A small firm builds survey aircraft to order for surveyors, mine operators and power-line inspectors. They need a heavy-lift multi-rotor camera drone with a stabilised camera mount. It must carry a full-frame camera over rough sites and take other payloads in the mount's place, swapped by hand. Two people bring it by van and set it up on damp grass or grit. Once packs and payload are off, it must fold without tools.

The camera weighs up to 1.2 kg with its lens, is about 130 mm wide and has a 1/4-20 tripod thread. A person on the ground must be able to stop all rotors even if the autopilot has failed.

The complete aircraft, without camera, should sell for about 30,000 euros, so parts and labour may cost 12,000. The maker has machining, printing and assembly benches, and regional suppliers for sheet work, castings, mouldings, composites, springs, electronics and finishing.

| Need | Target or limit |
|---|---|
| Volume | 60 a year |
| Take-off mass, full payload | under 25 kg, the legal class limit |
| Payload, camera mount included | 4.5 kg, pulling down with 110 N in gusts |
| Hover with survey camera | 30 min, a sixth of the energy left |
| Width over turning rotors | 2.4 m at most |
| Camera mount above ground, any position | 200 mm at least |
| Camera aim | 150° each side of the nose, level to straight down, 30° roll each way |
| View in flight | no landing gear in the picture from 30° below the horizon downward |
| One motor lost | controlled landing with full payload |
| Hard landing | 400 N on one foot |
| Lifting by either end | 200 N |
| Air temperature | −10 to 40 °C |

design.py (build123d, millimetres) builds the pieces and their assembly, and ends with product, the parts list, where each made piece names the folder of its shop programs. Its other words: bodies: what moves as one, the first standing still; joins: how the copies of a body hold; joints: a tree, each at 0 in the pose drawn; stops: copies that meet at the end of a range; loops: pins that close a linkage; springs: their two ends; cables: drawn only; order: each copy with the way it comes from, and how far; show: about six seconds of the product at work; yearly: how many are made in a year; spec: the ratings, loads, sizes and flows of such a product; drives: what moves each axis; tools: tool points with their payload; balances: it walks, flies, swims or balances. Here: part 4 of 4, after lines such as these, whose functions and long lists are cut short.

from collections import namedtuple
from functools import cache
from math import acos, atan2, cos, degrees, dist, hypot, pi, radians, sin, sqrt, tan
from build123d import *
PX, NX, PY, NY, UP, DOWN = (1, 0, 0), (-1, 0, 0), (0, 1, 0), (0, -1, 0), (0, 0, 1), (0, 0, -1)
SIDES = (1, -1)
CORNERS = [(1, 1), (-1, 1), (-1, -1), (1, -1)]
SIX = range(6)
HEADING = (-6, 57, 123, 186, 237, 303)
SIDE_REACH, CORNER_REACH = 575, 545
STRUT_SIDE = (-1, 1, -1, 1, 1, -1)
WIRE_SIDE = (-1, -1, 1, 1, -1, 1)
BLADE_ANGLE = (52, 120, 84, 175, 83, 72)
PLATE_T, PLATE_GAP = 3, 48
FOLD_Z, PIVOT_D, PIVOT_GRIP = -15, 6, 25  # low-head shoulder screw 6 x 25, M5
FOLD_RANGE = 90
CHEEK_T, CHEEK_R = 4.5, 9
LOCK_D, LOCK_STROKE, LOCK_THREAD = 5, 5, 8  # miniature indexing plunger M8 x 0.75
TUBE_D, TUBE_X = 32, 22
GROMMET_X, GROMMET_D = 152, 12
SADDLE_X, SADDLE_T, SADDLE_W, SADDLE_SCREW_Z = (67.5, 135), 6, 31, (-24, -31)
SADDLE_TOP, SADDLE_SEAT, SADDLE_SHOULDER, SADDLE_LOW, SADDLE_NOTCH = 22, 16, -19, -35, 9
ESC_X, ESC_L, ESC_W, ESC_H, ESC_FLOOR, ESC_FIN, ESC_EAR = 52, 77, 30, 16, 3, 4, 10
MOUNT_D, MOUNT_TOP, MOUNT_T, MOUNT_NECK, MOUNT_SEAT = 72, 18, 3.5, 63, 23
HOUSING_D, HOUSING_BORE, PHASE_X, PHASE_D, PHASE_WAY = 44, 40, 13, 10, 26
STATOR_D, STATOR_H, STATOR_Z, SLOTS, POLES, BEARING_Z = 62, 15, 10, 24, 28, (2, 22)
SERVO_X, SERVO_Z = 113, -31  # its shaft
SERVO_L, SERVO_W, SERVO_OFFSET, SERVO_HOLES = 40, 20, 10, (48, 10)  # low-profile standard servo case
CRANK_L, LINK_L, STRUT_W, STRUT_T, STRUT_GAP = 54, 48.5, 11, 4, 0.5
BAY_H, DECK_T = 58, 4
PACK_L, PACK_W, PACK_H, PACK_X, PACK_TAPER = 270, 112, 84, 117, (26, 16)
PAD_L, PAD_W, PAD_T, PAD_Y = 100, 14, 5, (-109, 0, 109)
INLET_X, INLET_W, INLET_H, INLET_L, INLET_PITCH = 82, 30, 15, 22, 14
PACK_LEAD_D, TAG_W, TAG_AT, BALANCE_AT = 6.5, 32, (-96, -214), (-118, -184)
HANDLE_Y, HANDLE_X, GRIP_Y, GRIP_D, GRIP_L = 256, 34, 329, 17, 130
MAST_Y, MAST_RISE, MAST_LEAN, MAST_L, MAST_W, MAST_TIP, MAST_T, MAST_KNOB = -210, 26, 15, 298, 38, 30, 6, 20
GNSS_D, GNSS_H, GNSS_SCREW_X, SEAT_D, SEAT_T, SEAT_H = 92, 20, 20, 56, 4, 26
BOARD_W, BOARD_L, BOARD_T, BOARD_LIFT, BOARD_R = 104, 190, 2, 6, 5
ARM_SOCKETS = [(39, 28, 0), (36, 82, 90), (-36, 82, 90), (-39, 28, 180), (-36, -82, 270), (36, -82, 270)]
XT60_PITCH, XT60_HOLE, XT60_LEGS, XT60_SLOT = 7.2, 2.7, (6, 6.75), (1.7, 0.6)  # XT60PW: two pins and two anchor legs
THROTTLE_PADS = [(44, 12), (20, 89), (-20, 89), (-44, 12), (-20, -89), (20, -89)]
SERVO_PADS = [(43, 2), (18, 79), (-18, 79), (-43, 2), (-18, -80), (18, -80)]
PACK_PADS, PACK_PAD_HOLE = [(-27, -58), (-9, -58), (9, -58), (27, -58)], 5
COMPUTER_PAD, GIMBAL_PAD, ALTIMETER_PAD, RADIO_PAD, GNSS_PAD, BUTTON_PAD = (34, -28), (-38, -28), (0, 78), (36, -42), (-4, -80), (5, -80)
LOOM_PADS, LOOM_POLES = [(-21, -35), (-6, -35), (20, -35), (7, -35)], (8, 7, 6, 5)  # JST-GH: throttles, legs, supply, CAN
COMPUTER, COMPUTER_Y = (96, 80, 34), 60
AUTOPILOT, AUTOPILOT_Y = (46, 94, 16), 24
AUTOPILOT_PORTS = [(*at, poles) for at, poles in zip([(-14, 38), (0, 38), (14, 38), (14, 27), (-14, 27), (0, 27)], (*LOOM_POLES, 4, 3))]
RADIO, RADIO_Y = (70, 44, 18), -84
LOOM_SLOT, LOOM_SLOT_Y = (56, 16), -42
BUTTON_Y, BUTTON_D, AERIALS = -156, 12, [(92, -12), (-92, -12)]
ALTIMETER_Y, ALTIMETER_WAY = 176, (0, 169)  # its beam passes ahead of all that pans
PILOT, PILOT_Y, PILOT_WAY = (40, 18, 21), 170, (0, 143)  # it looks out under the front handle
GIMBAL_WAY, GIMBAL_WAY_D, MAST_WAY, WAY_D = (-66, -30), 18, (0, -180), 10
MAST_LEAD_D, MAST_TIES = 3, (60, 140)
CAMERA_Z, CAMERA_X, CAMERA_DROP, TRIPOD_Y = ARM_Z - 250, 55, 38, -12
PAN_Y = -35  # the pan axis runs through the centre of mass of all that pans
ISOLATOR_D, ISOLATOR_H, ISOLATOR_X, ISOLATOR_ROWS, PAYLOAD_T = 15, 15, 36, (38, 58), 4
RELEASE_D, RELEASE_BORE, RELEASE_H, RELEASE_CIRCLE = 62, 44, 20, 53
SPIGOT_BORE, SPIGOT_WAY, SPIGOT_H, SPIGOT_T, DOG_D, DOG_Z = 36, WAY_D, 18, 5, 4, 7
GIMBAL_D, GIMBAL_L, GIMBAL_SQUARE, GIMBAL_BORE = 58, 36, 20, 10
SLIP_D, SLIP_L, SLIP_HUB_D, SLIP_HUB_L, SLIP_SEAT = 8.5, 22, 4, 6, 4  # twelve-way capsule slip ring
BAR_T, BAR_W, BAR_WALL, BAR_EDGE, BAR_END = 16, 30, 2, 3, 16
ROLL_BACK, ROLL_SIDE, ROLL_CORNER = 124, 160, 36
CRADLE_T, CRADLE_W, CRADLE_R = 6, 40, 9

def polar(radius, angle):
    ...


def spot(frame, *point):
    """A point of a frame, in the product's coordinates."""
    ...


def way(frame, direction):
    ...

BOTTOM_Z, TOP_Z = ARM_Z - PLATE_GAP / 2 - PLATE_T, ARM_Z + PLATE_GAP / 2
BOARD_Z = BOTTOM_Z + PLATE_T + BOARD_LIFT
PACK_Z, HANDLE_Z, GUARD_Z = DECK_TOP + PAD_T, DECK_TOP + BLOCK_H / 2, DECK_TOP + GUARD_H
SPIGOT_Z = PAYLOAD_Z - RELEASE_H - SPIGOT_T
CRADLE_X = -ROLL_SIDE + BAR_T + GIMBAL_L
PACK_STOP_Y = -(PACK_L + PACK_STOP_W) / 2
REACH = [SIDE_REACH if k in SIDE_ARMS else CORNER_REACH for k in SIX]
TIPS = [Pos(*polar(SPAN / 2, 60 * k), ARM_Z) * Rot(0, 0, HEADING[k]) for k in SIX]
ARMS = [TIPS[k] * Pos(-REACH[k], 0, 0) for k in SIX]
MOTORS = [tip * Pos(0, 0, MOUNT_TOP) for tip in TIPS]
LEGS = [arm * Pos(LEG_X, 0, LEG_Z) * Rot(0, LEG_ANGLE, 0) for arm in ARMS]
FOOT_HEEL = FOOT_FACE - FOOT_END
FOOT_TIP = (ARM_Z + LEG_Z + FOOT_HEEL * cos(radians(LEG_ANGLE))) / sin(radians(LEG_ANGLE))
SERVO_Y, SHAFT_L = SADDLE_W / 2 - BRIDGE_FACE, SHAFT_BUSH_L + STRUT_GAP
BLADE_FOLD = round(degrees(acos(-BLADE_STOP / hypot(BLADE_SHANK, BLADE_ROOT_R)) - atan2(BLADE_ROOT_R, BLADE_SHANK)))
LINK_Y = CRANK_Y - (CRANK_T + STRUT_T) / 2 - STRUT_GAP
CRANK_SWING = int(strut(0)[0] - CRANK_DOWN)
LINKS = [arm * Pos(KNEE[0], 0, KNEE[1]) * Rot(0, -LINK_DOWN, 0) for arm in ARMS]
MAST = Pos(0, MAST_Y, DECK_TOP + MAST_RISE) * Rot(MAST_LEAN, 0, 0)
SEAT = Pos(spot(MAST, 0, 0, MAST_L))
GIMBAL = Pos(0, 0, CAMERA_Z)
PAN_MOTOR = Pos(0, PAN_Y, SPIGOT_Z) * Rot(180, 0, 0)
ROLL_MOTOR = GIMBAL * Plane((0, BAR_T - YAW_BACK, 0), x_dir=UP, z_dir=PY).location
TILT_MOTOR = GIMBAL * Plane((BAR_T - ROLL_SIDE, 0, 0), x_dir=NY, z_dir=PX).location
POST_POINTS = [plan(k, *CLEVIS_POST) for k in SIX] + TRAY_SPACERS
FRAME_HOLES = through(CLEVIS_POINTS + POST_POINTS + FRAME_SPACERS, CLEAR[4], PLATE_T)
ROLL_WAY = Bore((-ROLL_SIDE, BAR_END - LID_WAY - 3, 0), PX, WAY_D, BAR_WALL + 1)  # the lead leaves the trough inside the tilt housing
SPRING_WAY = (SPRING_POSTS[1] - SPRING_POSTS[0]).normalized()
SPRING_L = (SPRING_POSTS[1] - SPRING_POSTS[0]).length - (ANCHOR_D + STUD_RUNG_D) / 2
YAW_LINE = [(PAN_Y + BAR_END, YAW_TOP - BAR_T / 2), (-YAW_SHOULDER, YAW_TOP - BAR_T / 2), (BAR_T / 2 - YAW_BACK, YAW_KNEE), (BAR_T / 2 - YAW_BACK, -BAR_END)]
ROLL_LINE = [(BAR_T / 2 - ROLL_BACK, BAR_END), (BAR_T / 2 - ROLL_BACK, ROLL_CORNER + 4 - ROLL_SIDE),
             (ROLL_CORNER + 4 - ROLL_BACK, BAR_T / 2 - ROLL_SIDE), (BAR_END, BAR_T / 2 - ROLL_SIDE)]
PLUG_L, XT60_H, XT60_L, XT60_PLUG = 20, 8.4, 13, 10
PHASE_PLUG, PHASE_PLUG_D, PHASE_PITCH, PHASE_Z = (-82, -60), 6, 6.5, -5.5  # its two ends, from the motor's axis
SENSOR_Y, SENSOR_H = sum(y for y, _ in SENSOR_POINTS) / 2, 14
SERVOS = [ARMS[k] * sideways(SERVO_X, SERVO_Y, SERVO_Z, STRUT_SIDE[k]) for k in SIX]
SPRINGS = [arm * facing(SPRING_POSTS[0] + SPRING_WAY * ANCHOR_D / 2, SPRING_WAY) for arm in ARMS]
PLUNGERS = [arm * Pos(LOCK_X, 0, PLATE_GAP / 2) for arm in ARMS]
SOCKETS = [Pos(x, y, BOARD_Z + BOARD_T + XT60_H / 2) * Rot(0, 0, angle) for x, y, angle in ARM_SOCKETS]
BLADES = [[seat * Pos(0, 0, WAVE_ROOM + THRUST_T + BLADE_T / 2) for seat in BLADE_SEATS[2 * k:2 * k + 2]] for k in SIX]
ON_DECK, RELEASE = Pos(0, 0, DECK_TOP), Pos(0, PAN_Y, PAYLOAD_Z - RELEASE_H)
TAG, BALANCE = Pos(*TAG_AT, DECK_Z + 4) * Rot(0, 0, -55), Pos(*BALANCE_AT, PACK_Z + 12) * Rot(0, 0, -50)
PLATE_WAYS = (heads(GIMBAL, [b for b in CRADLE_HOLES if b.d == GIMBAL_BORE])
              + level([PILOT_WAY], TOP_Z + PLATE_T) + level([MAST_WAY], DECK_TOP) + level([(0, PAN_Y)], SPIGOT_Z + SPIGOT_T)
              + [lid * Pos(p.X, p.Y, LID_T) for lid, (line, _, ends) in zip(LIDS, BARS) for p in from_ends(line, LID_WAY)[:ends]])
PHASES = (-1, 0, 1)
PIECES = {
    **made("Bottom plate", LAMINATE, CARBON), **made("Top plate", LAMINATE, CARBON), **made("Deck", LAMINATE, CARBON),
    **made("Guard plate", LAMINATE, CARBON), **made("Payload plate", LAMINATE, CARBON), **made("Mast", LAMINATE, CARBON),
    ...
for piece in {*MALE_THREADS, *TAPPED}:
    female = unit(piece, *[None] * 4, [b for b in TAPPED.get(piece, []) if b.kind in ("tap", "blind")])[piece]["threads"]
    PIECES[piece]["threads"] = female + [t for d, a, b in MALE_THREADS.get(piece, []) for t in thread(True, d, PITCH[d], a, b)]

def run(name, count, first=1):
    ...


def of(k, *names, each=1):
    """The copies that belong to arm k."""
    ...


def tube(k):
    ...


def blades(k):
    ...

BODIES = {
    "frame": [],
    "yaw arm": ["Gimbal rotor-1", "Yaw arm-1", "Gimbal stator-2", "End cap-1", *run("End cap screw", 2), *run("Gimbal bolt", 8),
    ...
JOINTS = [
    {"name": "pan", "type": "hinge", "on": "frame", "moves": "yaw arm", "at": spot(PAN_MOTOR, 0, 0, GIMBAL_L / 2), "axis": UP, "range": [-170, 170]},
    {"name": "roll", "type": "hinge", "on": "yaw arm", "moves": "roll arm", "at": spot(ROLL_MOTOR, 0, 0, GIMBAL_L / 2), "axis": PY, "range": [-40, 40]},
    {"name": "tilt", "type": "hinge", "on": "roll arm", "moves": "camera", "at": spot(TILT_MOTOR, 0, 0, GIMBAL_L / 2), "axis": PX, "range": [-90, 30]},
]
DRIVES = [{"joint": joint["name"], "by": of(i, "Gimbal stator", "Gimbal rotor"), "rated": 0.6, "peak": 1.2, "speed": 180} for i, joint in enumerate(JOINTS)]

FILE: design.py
JOINS = [
    *[[pad, "Deck-1", "glue"] for pad in [*run("Pack pad", 6), "Autopilot pad-1"]],
    ["Autopilot-1", "Autopilot pad-1", "glue"],  # double-sided tape
    ["Mast dowel-1", "Mast foot-1", "press"], ["Socket key-1", "Release socket-1", "press"], ["Frame grommet-1", "Bottom plate-1", "press"],
    *[[*of(i, "Lip pad", "Pack lip"), "glue"] for i in (0, 1)], ["Yaw lid-1", "Yaw arm-1", "glue"], ["Roll lid-1", "Roll arm-1", "glue"],
    *[[*of(i, "Pack plug", "Pack inlet"), "press"] for i in (0, 1)],  # they hold by their sprung contacts
    *[[*of(i, "Strap", "Battery pack"), "tie"] for i in (0, 1)],  # pulled tight through the buckle and closed by hook and loop
    *[[strap, "Deck-1", "tie"] for strap in run("Strap", 2)],
    *[[grommet, host, "press"] for grommet, host in zip(run("Gimbal grommet", 4), ["Yaw arm-1"] * 2 + ["Roll arm-1"] * 2)],
    *[[grommet, host, "press"] for grommet, host in zip(run("Plate grommet", 4), ["Cradle-1", "Top plate-1", "Deck-1", "Gimbal spigot-1"])],
    *[[grommet, host, "press"] for grommet, host in zip(run("Plate grommet", 3, 5), ["Yaw lid-1", "Yaw lid-1", "Roll lid-1"])],
    *[[case, grommet, "press"] for case, grommet in zip(run("Slip ring case", 2), ["Plate grommet-4", "Gimbal grommet-4"])],
    *[[*of(i, "Slip ring coupling"), host, "press"] for i, shaft in enumerate(["Gimbal rotor-1", "Gimbal rotor-3"]) for host in (shaft, *of(i, "Slip ring rotor"))],
    *[[tie, "Mast-1", "tie"] for tie in run("Mast tie", 2)],
]
LOOPS, STOPS = [], []
for k in SIX:
    n, arm, across, side = k + 1, ARMS[k], way(ARMS[k], PY), STRUT_SIDE[k]
    BODIES |= {
        f"arm {n}": [tube(k), *of(k, "Arm root", "Grommet", "Speed controller", "Motor mount", "Housing cap", "Motor base", "Motor stator", "Servo case"),
                     *of(k, "Horn bearing", "Crank bush", "Cap ring", "Bracket plate", "Far bracket plate", "Bracket spacer", "Knee spring", "Hip bolt", "Hip nut"),
                     *of(k, "Fold bush", "Saddle", "Controller screw", "Motor bearing", "Bearing screw", each=2), *of(k, "Phase plug", each=3),
                     *of(k, "Motor screw", "Servo screw", "Cover screw", "Tube dowel", each=4), *of(k, "Bracket screw", each=10), *of(k, "Arm cover")],
        f"propeller {n}": [*of(k, "Motor bell", "Magnet ring", "Blade hub", "Hub cap"), *of(k, "Hub screw", "Thrust washer", each=4),
                           *of(k, "Blade bolt", "Blade nut", "Wave washer", each=2)],
        **{f"blade {n}{letter}": [blade] for letter, blade in zip("ab", blades(k))},
        f"crank {n}": of(k, "Servo shaft", "Crank", "Crank washer", "Crank screw", "Knee pin", "Knob"),
        f"link {n}": of(k, "Link", "Knee stop"),
        f"leg {n}": [*of(k, "Leg hub", "Stud rung", "Link stud", "Stud screw", "Foot"), *of(k, "Leg side", "Hip bush", each=2), *of(k, "Leg rung", each=4), *of(k, "Leg screw", each=8)],
        f"lock pin {n}": of(k, "Plunger pin"),
    }
    JOINTS += [
        {"name": f"lock {n}", "type": "slide", "on": "frame", "moves": f"lock pin {n}", "at": PLUNGERS[k].position, "axis": way(PLUNGERS[k], UP),
         "range": [0, LOCK_STROKE], "holds_by": of(k, "Plunger body", "Plunger pin")},
        # For transport the packs and the gimbal come off, and the bare airframe of 12 kg is lifted by its handles.
        # Each leg is folded without power, by the knob on its knee, which turns the servo's spur gears back; then the plunger lets its arm down
        {"name": f"fold {n}", "type": "hinge", "on": "frame", "moves": f"arm {n}", "at": spot(arm, 0, 0, FOLD_Z), "axis": across, "range": [0, FOLD_RANGE],
         "after": {f"lock {n}": LOCK_STROKE, f"gear {n}": CRANK_SWING, f"rotor {n}": (HEADING[k] - BLADE_ANGLE[k]) % 180},
         "lifted": True, "holds_by": of(k, "Plunger pin", "Arm root")},
        {"name": f"rotor {n}", "type": "hinge", "on": f"arm {n}", "moves": f"propeller {n}", "at": spot(MOTORS[k], 0, 0, STATOR_Z), "axis": UP},
        {"name": f"gear {n}", "type": "hinge", "on": f"arm {n}", "moves": f"crank {n}", "at": SERVOS[k].position, "axis": -across, "range": [0, CRANK_SWING],
         "after": {f"fold {n}": 0}, "lifted": True},
        {"name": f"knee {n}", "type": "hinge", "on": f"crank {n}", "moves": f"link {n}", "at": spot(LINKS[k], 0, side * LINK_Y, 0), "axis": -across},
        {"name": f"hip {n}", "type": "hinge", "on": f"arm {n}", "moves": f"leg {n}", "at": LEGS[k].position, "axis": -across},
        # Spinning lines each blade up against its washers' friction, and it is folded back by hand for transport
        *[{"name": f"blade {n}{letter}", "type": "hinge", "on": f"propeller {n}", "moves": f"blade {n}{letter}", "at": place.position, "axis": UP,
           "range": [-BLADE_FOLD, BLADE_FOLD], "holds_by": [washer, blade]}
          for letter, place, washer, blade in zip("ab", BLADES[k], of(k, "Thrust washer", each=4)[::2], blades(k))],
    ]
    LOOPS += [{"between": [f"link {n}", f"leg {n}"], "at": spot(LINKS[k], LINK_L, side * LINK_Y, 0), "axis": across}]
    STOPS += [*[{"joint": f"fold {n}", "at": at, "between": of(k, "Arm root", "Clevis")} for at in (0, FOLD_RANGE)],
              *[{"joint": f"lock {n}", "at": at, "between": of(k, "Plunger pin", "Plunger body")} for at in (0, LOCK_STROKE)],
              *[{"joint": f"blade {n}{letter}", "at": s * BLADE_FOLD, "between": [blade, f"Blade hub-{n}"]} for letter, blade in zip("ab", blades(k)) for s in SIDES],
              {"joint": f"gear {n}", "at": 0, "between": of(k, "Knee stop", "Crank")}]
    # 130 rpm/V is 0.073 N m an ampere: 19 A steady and 30 A at peak in the phases. Full throttle on 44.4 V is 5,200 rpm and 28 A.
    # Hover takes 0.9 N m at 3,400 rpm; 5,100 rpm takes 2 N m and gives 75 N, in all twice the weight with the rated payload
    DRIVES += [{"joint": f"rotor {n}", "by": of(k, "Motor base", "Motor bell"), "rated": 1.4, "peak": 2.2, "speed": 5100 * 6},
               {"joint": f"gear {n}", "by": of(k, "Servo case", "Servo shaft"), "rated": 1.2, "peak": 3.5, "speed": 300}]
    JOINS += [*[[tube(k), copy, "glue"] for copy in of(k, "Arm root", "Motor mount") + of(k, "Saddle", each=2)],
              *[[pin, host, "press"] for pin, host in zip(of(k, "Tube dowel", each=4), of(k, "Arm root", "Motor mount") + of(k, "Saddle", each=2))],
              *[[bush, host, "press"] for bush, plate in zip(of(k, "Hip bush", each=2), of(k, "Leg side", each=2)[::side]) for host in (plate, f"Leg hub-{n}")],
              [*of(k, "Crank bush", "Horn bearing"), "press"],
              *[[bush, f"Arm root-{n}", "press"] for bush in of(k, "Fold bush", each=2)],
              [*of(k, "Cap ring", "Housing cap"), "press"], [*of(k, "Cap ring", "Motor mount"), "press"], [*of(k, "Knee stop", "Link"), "press"],
              [f"Grommet-{n}", tube(k), "press"],  # a second lip inside the tube holds it
              [*of(k, "Arm plug", "Arm socket"), "press"],  # it holds by its sprung contacts
              [f"Arm socket-{n}", "Power board-1", "solder"]]


# ---- Cables
def stretch(body, frame, *points):
    """Points of a lead on one body; a point may be followed by the way the lead runs there."""
    return [(body, spot(frame, *p[:3]), way(frame, p[3]) if p[3:] else None) for p in points]


def lead(d, colour, *stretches):
    stations = sum(stretches, [])
    runs = [(b[1] - a[1]).normalized() for a, b in zip(stations, stations[1:])]
    ways = [a + b for a, b in zip(runs[:1] + runs, runs + runs[-1:])]
    return {"d": d, "finish": f"{colour} plastic",
            "through": [[body, at, (even if given is None else given).normalized()] for (body, at, given), even in zip(stations, ways)]}


ON_BOARD, ON_TOP = Pos(0, 0, BOARD_Z + BOARD_T), Pos(0, 0, TOP_Z + PLATE_T)


def arm_leads(k):
    arm, body, s = ARMS[k], f"arm {k + 1}", WIRE_SIDE[k]
    terminal, beside, leads = SADDLE_TOP + (ESC_H - ESC_FIN) / 2, PIVOT_GRIP / 2 + 4, []

    def over_fold(y, z):
        """The leads cross the fold beside the pivot's head."""
        return stretch("frame", arm, (-52, s * (y + 1), FOLD_Z + z + 6), (-22, s * y, FOLD_Z + z, PX))

    def round_pivot(y, z):
        """A lead to the controller rises only beyond the pivot, so that it is long enough for the folded arm."""
        return over_fold(y, z) + stretch(body, arm, (CHEEK_R - 0.8 * z, s * y, FOLD_Z + 6 + 0.6 * z, (1, 0, 1.4)))

    def off_header(at, height):
        dx, dy = polar(1, ARM_SOCKETS[k][2])
        return stretch("frame", ON_BOARD, (*at, 0, UP), (at[0] + dx * height, at[1] + dy * height, height, (dx, dy, 0)))

    for pole, colour in zip(SIDES, ("red", "black")):
        far = -pole * s
        leads += [lead(3.5, colour, stretch("frame", SOCKETS[k], (XT60_L + XT60_PLUG, pole * XT60_PITCH / 2, 0, PX)), round_pivot(beside, 2.4 * far),
                       stretch(body, arm, (16 - 2 * far, s * (17.5 - far), 10 + 2 * far, (0.5, -0.2 * s, 1)), (33, s * (7 - 2.2 * far), terminal - 2, (1, -0.25 * s, 0.2)),
                               (ESC_X, pole * 3, terminal, PX)))]
    leads += [lead(2.4, "orange", off_header(THROTTLE_PADS[k], 15), round_pivot(beside + 3.2, 1.6),
                   stretch(body, arm, (17, s * 21.5, 9, (0.5, -0.1 * s, 1)), (34, s * 12.5, terminal - 4, (1, -0.25 * s, 0.2)), (ESC_X, s * 9, terminal - 2, PX))),
              lead(2.4, "black", off_header(SERVO_PADS[k], 21), over_fold(beside + 3.2, -1.6),
                   stretch(body, arm, (12, s * 23, -7, (1, -0.1 * s, -0.15)), (35, s * 12, -21), (SADDLE_X[0] - 8, -2 * STRUT_SIDE[k], SERVO_Z, PX)),
                   stretch(body, SERVOS[k], (-SERVO_OFFSET - SERVO_L / 2, 0, -SERVO_Y - 2, PX)))]
    for phase in PHASES:
        # A loose twist in the tube gives the slack to draw the plugs out through the housing
        y, pin, first, last = 3 * phase, PHASE_PITCH * phase, GROMMET_X + 36, REACH[k] + PHASE_PLUG[0] - 24
        twist = [(first + (last - first) * i / 24, *polar(9, 60 * i + 50 * phase - 90)) for i in range(25)]
        leads += [lead(2.8, "black", stretch(body, arm, (ESC_X + ESC_L, y, terminal + 3, PX), (ESC_X + ESC_L + ESC_EAR, y, terminal + 3, PX), (GROMMET_X, y, TUBE_D / 2 - 1, DOWN), *twist),
                       stretch(body, TIPS[k], (PHASE_PLUG[0], pin, PHASE_Z, PX))),
                  lead(2.8, "black", stretch(body, TIPS[k], (PHASE_PLUG[1], pin, PHASE_Z, PX), (-6, pin, PHASE_Z, PX),
                                             (PHASE_X, y, MOUNT_TOP - MOUNT_T - 1, UP), (PHASE_X, y, MOUNT_TOP + 4, UP)))]
    return leads

def pack_leads():
    leads, inlet_z, plug_y = [], -DECK_T - INLET_H / 2, PACK_STOP_Y - INLET_L + 8 - PLUG_L
    poles = [s * INLET_X + pole * INLET_PITCH / 2 for s in (-1, 1) for pole in (-1, 1)]
    for x, pad, colour in zip(poles, PACK_PADS, ("black", "red") * 2):
        s = 1 if x > 0 else -1
        if abs(x) < INLET_X:
            loop = [(s * 166, -PACK_L / 2, 24, NY), (s * 170, -186, 14), (s * 136, -222, 1), (-s * TAG_AT[0], TAG_AT[1], 0, (-s * 0.82, 0.57, 0))]
        else:
            loop = [(s * 154, -PACK_L / 2, 24, NY), (s * 151, -178, 8), (s * 118, -204, -10, (-s, 0, -0.1))]
        leads += [lead(PACK_LEAD_D, colour, stretch("frame", ON_DECK, *loop, (x, plug_y, inlet_z, PY))),
                  lead(PACK_LEAD_D, colour, stretch("frame", ON_DECK, (x, PACK_STOP_Y + 8, inlet_z, PY)),
                       stretch("frame", ON_TOP, (pad[0] + s * 7, pad[1] - 4, 0, (-0.4 * s, 0.2, -1))), stretch("frame", ON_BOARD, (*pad, 0, DOWN)))]
    tie = PACK_LEAD_D / 2 + 0.5
    leads += [lead(1, "white", stretch("frame", TAG, (tie, 0, tie, DOWN), (tie, 0, 0, DOWN), (0, 0, -tie, NX), (-tie, 0, 0, UP), (-tie, 0, tie, UP)))]
    return leads + [lead(4, "red", stretch("frame", ON_DECK, (-140, -PACK_L / 2, 30, NY)), stretch("frame", BALANCE, (-10, 0, 0, PX), (0, 0, 0, PX)))]


def avionics_leads():
    deck, top, board = (lambda *points, frame=frame: stretch("frame", frame, *points) for frame in (ON_DECK, ON_TOP, ON_BOARD))
    socket_z, radio_y, computer_y = PAD_T + AUTOPILOT[2], RADIO_Y + RADIO[1] / 2, COMPUTER_Y - COMPUTER[1] / 2
    fore, aft, pilot_z = LOOM_SLOT_Y + 4, LOOM_SLOT_Y - 4, -PLATE_T - PILOT[2] / 2

    def into_autopilot(port, x_from, y_from=fore):
        x, y = AUTOPILOT_PORTS[port][0], AUTOPILOT_Y - AUTOPILOT_PORTS[port][1]
        return deck((x_from, y_from, socket_z, UP), ((x_from + x) / 2, (y_from + y) / 2, socket_z + (y - y_from) / 2), (x, y, socket_z, DOWN), (x, y, socket_z - 5, DOWN))

    def up_slot(port, x):
        return deck((x, fore, -DECK_T - 10, UP)) + into_autopilot(port, x)

    def from_radio(x):
        return deck((x, radio_y, 9, PY), (x, aft, -DECK_T, DOWN))

    leads = [
        *[lead(3, "grey", board((*pad, 0, UP)), up_slot(port, x)) for port, (pad, x) in enumerate(zip(LOOM_PADS, (-14, 0, 14, 7)))],
        lead(3, "blue", top((-10, computer_y, 14, NY)), up_slot(4, -7)),
        # The radio: commands to the autopilot, supply and stop line from the board, and both cameras' video by Ethernet from the computer
        lead(3, "black", deck((0, radio_y, 8, PY)), into_autopilot(5, 0, aft - 2)),
        lead(2.4, "red", from_radio(12), board((*RADIO_PAD, 0, DOWN))),
        lead(3, "green", from_radio(-12), top((-13, aft, 36, DOWN), (-26, aft + 4, 20), (-26, computer_y, 14, PY))),
        lead(3, "black", top((0, PILOT_Y, pilot_z, NY), (0, PILOT_WAY[1] + 12, pilot_z - 1, NY), (*PILOT_WAY, -PLATE_T, UP), (0, computer_y + COMPUTER[1], 14, NY))),
        lead(MAST_LEAD_D, "black", stretch("frame", SEAT, (0, SEAT_D / 2 + 6, SEAT_T, DOWN)),
             stretch("frame", MAST, *[(0, (MAST_W + MAST_LEAD_D) / 2, s, DOWN) for s in (MAST_L - 80, 40)]),
             deck((*MAST_WAY, -2, DOWN)), top((-11, BUTTON_Y, -2, DOWN)), board((-11, -122, 22, PY), (*GNSS_PAD, 0, DOWN))),
        lead(2.4, "black", deck((0, BUTTON_Y, -16, DOWN)), top((11, BUTTON_Y, -2, DOWN)), board((11, -122, 22, PY), (*BUTTON_PAD, 0, DOWN))),
        lead(3, "black", board((*ALTIMETER_PAD, 0, UP), (6, 98, 18), (11, 136, 12), (*ALTIMETER_WAY, -6, DOWN), (*ALTIMETER_WAY, BOTTOM_Z - BOARD_Z - BOARD_T, DOWN))),
    ]
    for s, colour in zip(SIDES, ("black", "red")):
        x, y = COMPUTER_PAD[0] + s * 1.25, COMPUTER_PAD[1]
        leads += [lead(2, colour, board((x, y, 0, UP)), top((x, y, -3, UP), (x, -12, 14, PY), (x, computer_y, 14, PY)))]
    for s, (x, y) in zip(SIDES, AERIALS):
        leads += [lead(2, "black", from_radio(s * 23), top((s * 43, -38, -2, (0.3 * s, 0, -1)), (s * 72, -20, -14)), stretch("frame", Pos(0, 0, BOTTOM_Z), (x, y, 8, DOWN)))]
    # To the quick release's receptacle: supply and CAN from the board, and the survey camera's Ethernet from the computer
    (x, y), over = GIMBAL_WAY, RELEASE_H + PAYLOAD_T + 6
    for s, colour, start in ((-1, "black", board((*GIMBAL_PAD, 0, UP), (-52, y, 14))), (1, "green", top((-40, computer_y, 14, NY), (-41, -27, -2, DOWN)))):
        leads += [lead(3, colour, start, board((x, y + 2 * s, -2, DOWN), (x, y + 2 * s, -9, DOWN)),
                       stretch("frame", RELEASE, (x + 12, 2 * s, over, PX), (-10, 2 * s, over, PX), (0, 2 * s, RELEASE_H, DOWN)))]
    return leads


def gimbal_leads():
    """One lead with supply, CAN and Ethernet is looped from the plug from motor to motor; it lies in the arms,
    ends on each side of the pan and tilt slip rings, and twists in the roll motor's hollow shaft."""
    wall, out, sensor = GIMBAL_BORE / 2 - 1.5, BAR_W / 2 + 11, CRADLE_X + CRADLE_T + SENSOR_H
    (_, level_z), (shoulder, _), (back, knee), _ = YAW_LINE
    (rear, _), (_, corner), (elbow, side), _ = ROLL_LINE
    into_ring = lambda body, motor, lift: stretch(body, motor, (0, 0, 1 - lift, UP), (0, 0, -SLIP_SEAT, UP))
    off_ring = lambda body, motor: stretch(body, motor, (0, 0, SLIP_L + SLIP_HUB_L - SLIP_SEAT, UP))
    enter = lambda body, motor: stretch(body, motor, (0, 0, 1 - BAR_T, UP), (0, wall, 12, UP))
    leave = lambda body, motor: stretch(body, motor, (0, -wall, 2, UP))
    lid = lambda body, hole, direction: stretch(body, PLATE_WAYS[4 + hole], (0, 0, -2, direction))
    return [
        lead(3, "black", into_ring("frame", PAN_MOTOR, SPIGOT_T + 3)),
        lead(3, "black", off_ring("yaw arm", PAN_MOTOR),
             stretch("yaw arm", GIMBAL, (0, PAN_Y, level_z - 8, DOWN), (12, PAN_Y - 6, level_z - 20, (1, -0.6, 0)), (out, PAN_Y - 22, level_z - 8)),
             lid("yaw arm", 0, DOWN), stretch("yaw arm", GIMBAL, (-2, shoulder - 7, level_z - 7, (0, -1, -1)), (-2, back + 9, knee + 9, (0, -1, -1))),
             lid("yaw arm", 1, UP), stretch("yaw arm", GIMBAL, (out - 1, back - 7, 36, (0, -1, 0.9)), (14, back - 14, 42, NX), (0, back - 14, 28, (0, -0.1, -1)),
                                            (0, back - 18, 10, DOWN)),
             enter("yaw arm", ROLL_MOTOR)),
        lead(3, "black", leave("yaw arm", ROLL_MOTOR),
             stretch("roll arm", GIMBAL, (0, rear + 8, 0, PY), (-6, rear + 20, -12, (-0.6, 0, -1)), (-22, rear + 8, -out)),
             lid("roll arm", 2, DOWN), stretch("roll arm", GIMBAL, (-48, rear, 0, NX), (corner + 10, rear, 0, NX), (side, elbow + 10, 0, PY), (side, -48, 0, PY)),
             stretch("roll arm", GIMBAL, (BAR_WALL / 2 - ROLL_SIDE, ROLL_WAY.at[1], 0, (-1, 1, 0)), (-ROLL_SIDE - 9, -10, 0, PY)),
             into_ring("roll arm", TILT_MOTOR, BAR_T)),
        lead(3, "black", off_ring("camera", TILT_MOTOR),
             stretch("camera", GIMBAL, (CRADLE_X + 12, 0, 0, PX), (sensor + 12, SENSOR_Y / 2 + 7, 0, NY), (sensor, SENSOR_Y + 14, 0, NX))),
        lead(3, "black", stretch("camera", GIMBAL, (sensor, SENSOR_Y, 0, PX), (CAMERA_X - 64, -30, 0, PX))),
    ]


CABLES = [*[cable for k in SIX for cable in arm_leads(k)], *pack_leads(), *avionics_leads(), *gimbal_leads()]


# ---- Order of assembly
def put(names, direction=None, travel=40):
    names = [names] if isinstance(names, str) else names
    return {"put": names, "from": direction, "travel": travel} if direction else {"put": names}


def group(name, *steps):
    return {"group": name, "steps": list(steps)}


def arm_steps(k):
    n, out = k + 1, way(ARMS[k], PX)
    left = way(ARMS[k], PY)
    near, wire = left * STRUT_SIDE[k], left * WIRE_SIDE[k]
    sides, bushes, hip_bushes = (of(k, name, each=2) for name in ("Leg side", "Fold bush", "Hip bush"))
    leg_screws, bracket_screws, cover_screws = of(k, "Leg screw", each=8), of(k, "Bracket screw", each=10), of(k, "Cover screw", each=4)
    return [
        group(f"leg {n}", put(sides[1]), put(of(k, "Leg hub", "Stud rung") + of(k, "Leg rung", each=4), near), put(leg_screws[4:] + of(k, "Stud screw"), -near),
              put(of(k, "Foot"), near), put(sides[0], near), put(hip_bushes[0], left), put(hip_bushes[1], -left), put(leg_screws[:4], near)),
        group(f"strut {n}", put(of(k, "Link")), put(of(k, "Knee stop"), near), put(of(k, "Crank"), near), put(of(k, "Knee pin"), -near), put(of(k, "Knob"), near)),
        group(f"drive {n}", put(of(k, "Horn bearing")), put(of(k, "Crank bush", "Bracket plate"), near), put(of(k, "Bearing screw", each=2), near),
              put(of(k, "Servo case", "Servo shaft"), -near), put(of(k, "Servo screw", each=4) + of(k, "Bracket spacer"), -near), put(bracket_screws[4], near)),
        group(f"cap {n}", put(of(k, "Housing cap")), put(of(k, "Cap ring"), UP)),
        # The saddles are slid on dry and dowelled; their glue is then wicked in
        group(f"arm {n}", put(of(k, "Arm root")), put(bushes[0], left), put(bushes[1], -left), put(tube(k), out, 60),
              put(of(k, "Saddle", each=2), out, SIDE_REACH), put(of(k, "Motor mount"), out, 60), put(of(k, "Tube dowel", each=4), left, 50),
              put(of(k, "Grommet"), UP),
              put(of(k, "Motor base", "Motor stator", "Motor bell", "Magnet ring") + of(k, "Motor bearing", each=2), UP),
              put(of(k, "Motor screw", each=4), DOWN, 60), {"put": of(k, "Phase plug", each=3), "path": [out * -sum(PHASE_PLUG) / 2, [0, 0, -40]]},
              put(f"@cap {n}", DOWN),
              put(f"@drive {n}", near, 70), put(bracket_screws[:4], near), put(of(k, "Far bracket plate"), -near), put(bracket_screws[5:], -near),
              put(of(k, "Speed controller"), UP), put(of(k, "Controller screw", each=2), UP),
              put(of(k, "Arm cover"), UP, 70), put(cover_screws[:2], left), put(cover_screws[2:], -left),
              put(f"@leg {n}", DOWN), put(of(k, "Hip bolt"), -near, 55), put(of(k, "Hip nut"), near),
              put(f"@strut {n}", near), put(of(k, "Crank washer", "Link stud"), near), put(of(k, "Crank screw"), near),
              {"put": of(k, "Knee spring"), "path": [way(ARMS[k], SPRING_WAY.cross(Vector(PY))) * 20, -near * 40]}),
        put(f"@arm {n}", out), put(of(k, "Pivot bolt"), wire, 40), put(of(k, "Pivot nut"), -wire, 12), put(of(k, "Plunger body", "Plunger pin"), UP, 20),
    ]


def propeller_steps(k):
    washers = of(k, "Thrust washer", each=4)
    return [group(f"propeller {k + 1}", put(of(k, "Blade hub")), put(of(k, "Blade bolt", each=2), DOWN), put(of(k, "Wave washer", each=2), UP),
                  put(washers[0::2], UP), put(blades(k), UP), put(washers[1::2], UP), put(of(k, "Hub cap"), UP), put(of(k, "Blade nut", each=2), UP)),
            put(f"@propeller {k + 1}", UP), put(of(k, "Hub screw", each=4), UP)]


LOWER_SCREWS = len(FRAME_HOLES)
ORDER = [
    put("Bottom plate-1"), put(run("Clevis", 6) + run("Frame spacer", 4) + ["Frame grommet-1"], UP), put(run("Frame screw", LOWER_SCREWS), DOWN),
    put(run("Isolator", 8) + run("Aerial", 2) + ["Altimeter-1"], DOWN),
    put(run("Isolator washer", 8), UP), put(run("Isolator screw", 8) + run("Aerial nut", 2) + run("Altimeter screw", 2), UP),
    put(run("Catch post", 2), DOWN), put(run("Catch screw", 2), UP),
    group("board", put("Power board-1"), put(run("Arm socket", 6), UP)),
    put(run("Board sleeve", 6), UP), put("@board", UP, 60), put(run("Board screw", 6), UP),
    put(run("Board nut", 6), DOWN),
    group("payload mount", put("Release socket-1"), put("Socket key-1", NY), put("Payload plate-1", UP), put("Gimbal receptacle-1", DOWN),
          put(run("Socket screw", 4) + run("Connector screw", 2), UP)),
    put("@payload mount", DOWN, 70), put(run("Isolator screw", 8, 9) + run("Catch washer", 2), DOWN), put(run("Catch screw", 2, 3), DOWN),
    *[step for k in SIX for step in arm_steps(k)],
    *[put(of(k, "Arm plug"), way(SOCKETS[k], PX), 12) for k in SIX],
    group("top", put("Top plate-1"), put(["Computer-1", "Plate grommet-2"], UP), put([*run("Computer screw", 4), "Pilot camera-1"], DOWN),
          put(run("Pilot camera screw", 2), UP)),
    put("@top", UP), put(run("Frame screw", LOWER_SCREWS - len(POST_POINTS), LOWER_SCREWS + 1), UP), put(run("Deck post", 8), UP),
    group("nose", put("Nose block-1"), put(["White handle tube-1", "Black handle tube-1"], PY), put(run("Handle eye", 2), PY),
          put("Handle loop-1", PY), put(run("Handle bolt", 2), PY, 120)),
    group("mast", put("Antenna seat-1"), put(["GNSS antenna-1", *run("Status lamp", 2)], UP), put(run("Antenna screw", 2), DOWN),
          put("Mast-1", way(MAST, DOWN)), put(run("Seat screw", 2), PX), put(run("Seat nut", 2), NX)),
    group("mast foot", put("Mast foot-1"), put("Mast dowel-1", NX)),
    group("deck", put("Deck-1"), put([*run("Pack pad", 6), *run("Pack stop", 2), "Autopilot pad-1", "Radio-1", "Arming button-1", "Plate grommet-3"], UP), put("Autopilot-1", UP),
          put(run("Radio screw", 2) + run("Pack inlet", 2) + ["Button nut-1"], DOWN), put(run("Stop screw", 8), UP), put(run("Stop nut", 4), DOWN),
          put(run("Pack lip", 2), DOWN), put(run("Guard post", 4) + run("Lip screw", 4), UP), put(run("Deck screw", 4, 9) + run("Lip nut", 4), DOWN),
          put(run("Lip pad", 2), NY),
          put("@nose", UP), put(run("Spar", 2), DOWN), put(run("Nose screw", 2) + run("Spar screw", 2), UP), put(run("Nose nut", 2), DOWN),
          put(run("Spar screw", 2, 3), PY),
          put("@mast foot", UP), put(run("Tail bracket", 2), UP), put(run("Tail screw", 6), UP), put(run("Tail nut", 2), DOWN),
          put("Handle loop-2", NY), put(run("Handle screw", 2), NY), put(run("Handle grip", 2), UP),
          put(run("Grip screw", 2), PX), put(run("Grip screw", 2, 3), NX)),
    put("@deck", UP), put(run("Deck screw", 8), UP),
    {"put": ["@mast"], "path": [[-7, 0, 0], [0, 0, 90]]}, put("Mast screw-1", PX), put("Knob-7", NX),
    {"put": run("Mast tie", 2), "in_place": "tied"},
    # The hood goes on when all leads are plugged in
    put("Hood-1", UP, 110), put(run("Hood screw", 4), UP),
    *[{"put": [nut], "path": [[0, 0, -20], [i * PACK_X, 0, 0]]} for nut, (i, _) in zip(run("Hood nut", 4), CORNERS)],
    group("guard", put("Guard plate-1"), put(run("Accessory screw", 4), UP), put(run("Accessory nut", 4), DOWN)),
    put("@guard", UP), put(run("Guard screw", 4), UP),
    group("cradle", put("Cradle-1"), put("Plate grommet-1", PX), put(of(2, "Gimbal stator", "Gimbal rotor"), NX), put(run("Gimbal screw", 4, 5), PX),
          put("Gimbal controller-1", PX), put([*run("Cradle screw", 2), "Trim weight-1"], NX), put("Trim weight-2", PY)),
    group("roll arm", put("Roll arm-1"), put("Gimbal grommet-3", PY), put("Roll lid-1", DOWN), put(["Lid screw-3", "Plate grommet-7"], DOWN),
          put("Tilt housing-1", PY, 100), put("Gimbal grommet-4", NX), put(of(1, "Slip ring case", "Slip ring rotor"), PX), put("Slip ring coupling-2", PX),
          put(of(1, "Gimbal stator", "Gimbal rotor"), NY), put(run("Gimbal bolt", 4, 9), PY),
          put("@cradle", PX), put(run("Gimbal bolt", 4, 13), NX), put("Tilt dome-1", NX), put(run("End cap screw", 2, 3), NX)),
    group("gimbal", put("Gimbal spigot-1"), put("Plate grommet-4", UP), put(of(0, "Slip ring case", "Slip ring rotor"), DOWN), put("Slip ring coupling-1", DOWN),
          put(of(0, "Gimbal stator", "Gimbal rotor"), DOWN), put(run("Gimbal screw", 4), UP),
          put("Gimbal plug-1", UP), put(run("Connector screw", 2, 3), UP),
          put("Yaw arm-1", DOWN), put([*run("Gimbal bolt", 4), "Gimbal grommet-1"], DOWN),
          put("Yaw lid-1", PX), put(run("Lid screw", 2) + run("Plate grommet", 2, 5), PX),
          put("@roll arm", PY), put([*run("Gimbal bolt", 4, 5), "Gimbal grommet-2"], NY),
          put("End cap-1", NY), put(run("End cap screw", 2), NY), put("Camera-1", PY, 120), put("Tripod screw-1", DOWN)),
    group("right release", put("Release screw-1"), put("Release nut-1", NX)), group("left release", put("Release screw-2"), put("Release nut-2", PX)),
    put("@gimbal", DOWN), put("@right release", PX, 20), put("@left release", NX, 20),
    put(run("Battery pack", 2), UP, 110), {"put": run("Strap", 2), "in_place": "threaded"}, put(run("Buckle", 2), UP),
    put(run("Pack plug", 2), NY, 15), put(["Lead tag-1", "Balance plug-1"], UP),
    *[step for k in SIX for step in propeller_steps(k)],
]


def rotors(turns):
    return {f"rotor {k + 1}": 360 * turns * (-1) ** k for k in SIX}


def gear(angle):
    return {f"gear {k + 1}": angle for k in SIX} | {f"fold {k + 1}": 0 for k in SIX}


product = {
    "name": "Heavy-lift survey hexacopter",
    "yearly": 60,
    "balances": True,
    "pieces": PIECES,
    "bodies": BODIES,
    "joins": JOINS,
    "joints": JOINTS,
    "loops": LOOPS,
    "stops": STOPS,
    "springs": [{"copy": f"Knee spring-{k + 1}", "from": [f"arm {k + 1}", SPRINGS[k].position], "to": [f"leg {k + 1}", spot(SPRINGS[k], 0, 0, SPRING_L)]} for k in SIX],
    "drives": DRIVES,
    "tools": [{"on": "Cradle-1", "at": [CAMERA_X, 0, CAMERA_Z], "payload_kg": 1.2},
              {"on": "Release socket-1", "at": [0, PAN_Y, SPIGOT_Z], "payload_kg": 4.5}],
    # Rails: two 22.2 V packs in series give 44.4 V (56 A in hover, 178 A at peak) on 8 AWG through the anti-spark inlets to the lacquered power board.
    #   Two 100 A fuses side by side link the packs. Each arm (40 A fuse), the computer (2 A) and the gimbal with its camera (3 A) run on this bus.
    #   Eight fused 5 A converters give each leg servo its own 7.4 V (4 A stalled), and two independent rails of 5 V:
    #   one for the autopilot, one for radio, satellite antenna and altimeter, which is also the autopilot's reserve.
    # Each motor: three bullet plugs and three 16 AWG phases in its tube, from a controller with an XT60 plug, a 14 AWG pair and a throttle lead (JST-XH).
    #   The controllers are set to limit at 30 A in the phases and 28 A from the bus, which holds on fresh packs too.
    # Each leg servo, with its own position sensor: one three-core lead from the board (JST-VH, which fits no throttle header).
    # Gimbal motors, with their encoders and drivers: one 44.4 V, CAN and Ethernet lead from the quick release's plug through the hollow shafts,
    #   on to the controller and the camera. The pan and tilt slip rings give each supply pole two ways, 3 A.
    #   The gimbal is taken off before the arms are folded.
    # Stop: the arming button's contact or the radio's stop output pulls the board's RUN line low. Without the autopilot's help, gates then
    #   take all six throttle signals off and shut the servos' converters down. Pulling either pack plug opens the supply.
    "cables": CABLES,
    "order": ORDER,
    "show": [{"move": rotors(2), "seconds": 1, "steady": True},
             {"move": rotors(5) | gear(CRANK_SWING), "seconds": 1.5, "steady": True},
             {"move": rotors(7) | {"pan": 120, "roll": 20, "tilt": -45}, "seconds": 1, "steady": True},
             {"move": rotors(10) | {"pan": -60, "roll": -20, "tilt": -90}, "seconds": 1.5, "steady": True},
             {"move": rotors(13) | gear(0) | {"pan": 0, "roll": 0, "tilt": 0}, "seconds": 1.5, "steady": True}],
    "spec": {"grams": 19600, "volts": 44.4, "watts": 2500, "run_hours": 0.44,
             # Recovery with a motor out, the rated payload at 2.5 g, a landing at 2 g on one foot, and the aircraft without its payload on one handle
             "loads": [{"on": "Motor mount-1", "newtons": 110, "way": UP, "at": MOTORS[0].position},
                       {"on": "Release socket-1", "newtons": 110, "way": DOWN, "at": RELEASE.position},
                       {"on": "Foot-1", "newtons": 400, "way": UP, "at": spot(LEGS[0], FOOT_TIP, 0, FOOT_HEEL)},
                       *[{"on": grip, "newtons": 200, "way": UP, "at": [0, s * GRIP_Y, HANDLE_Z]} for grip, s in zip(run("Handle grip", 2), SIDES)]]},
}
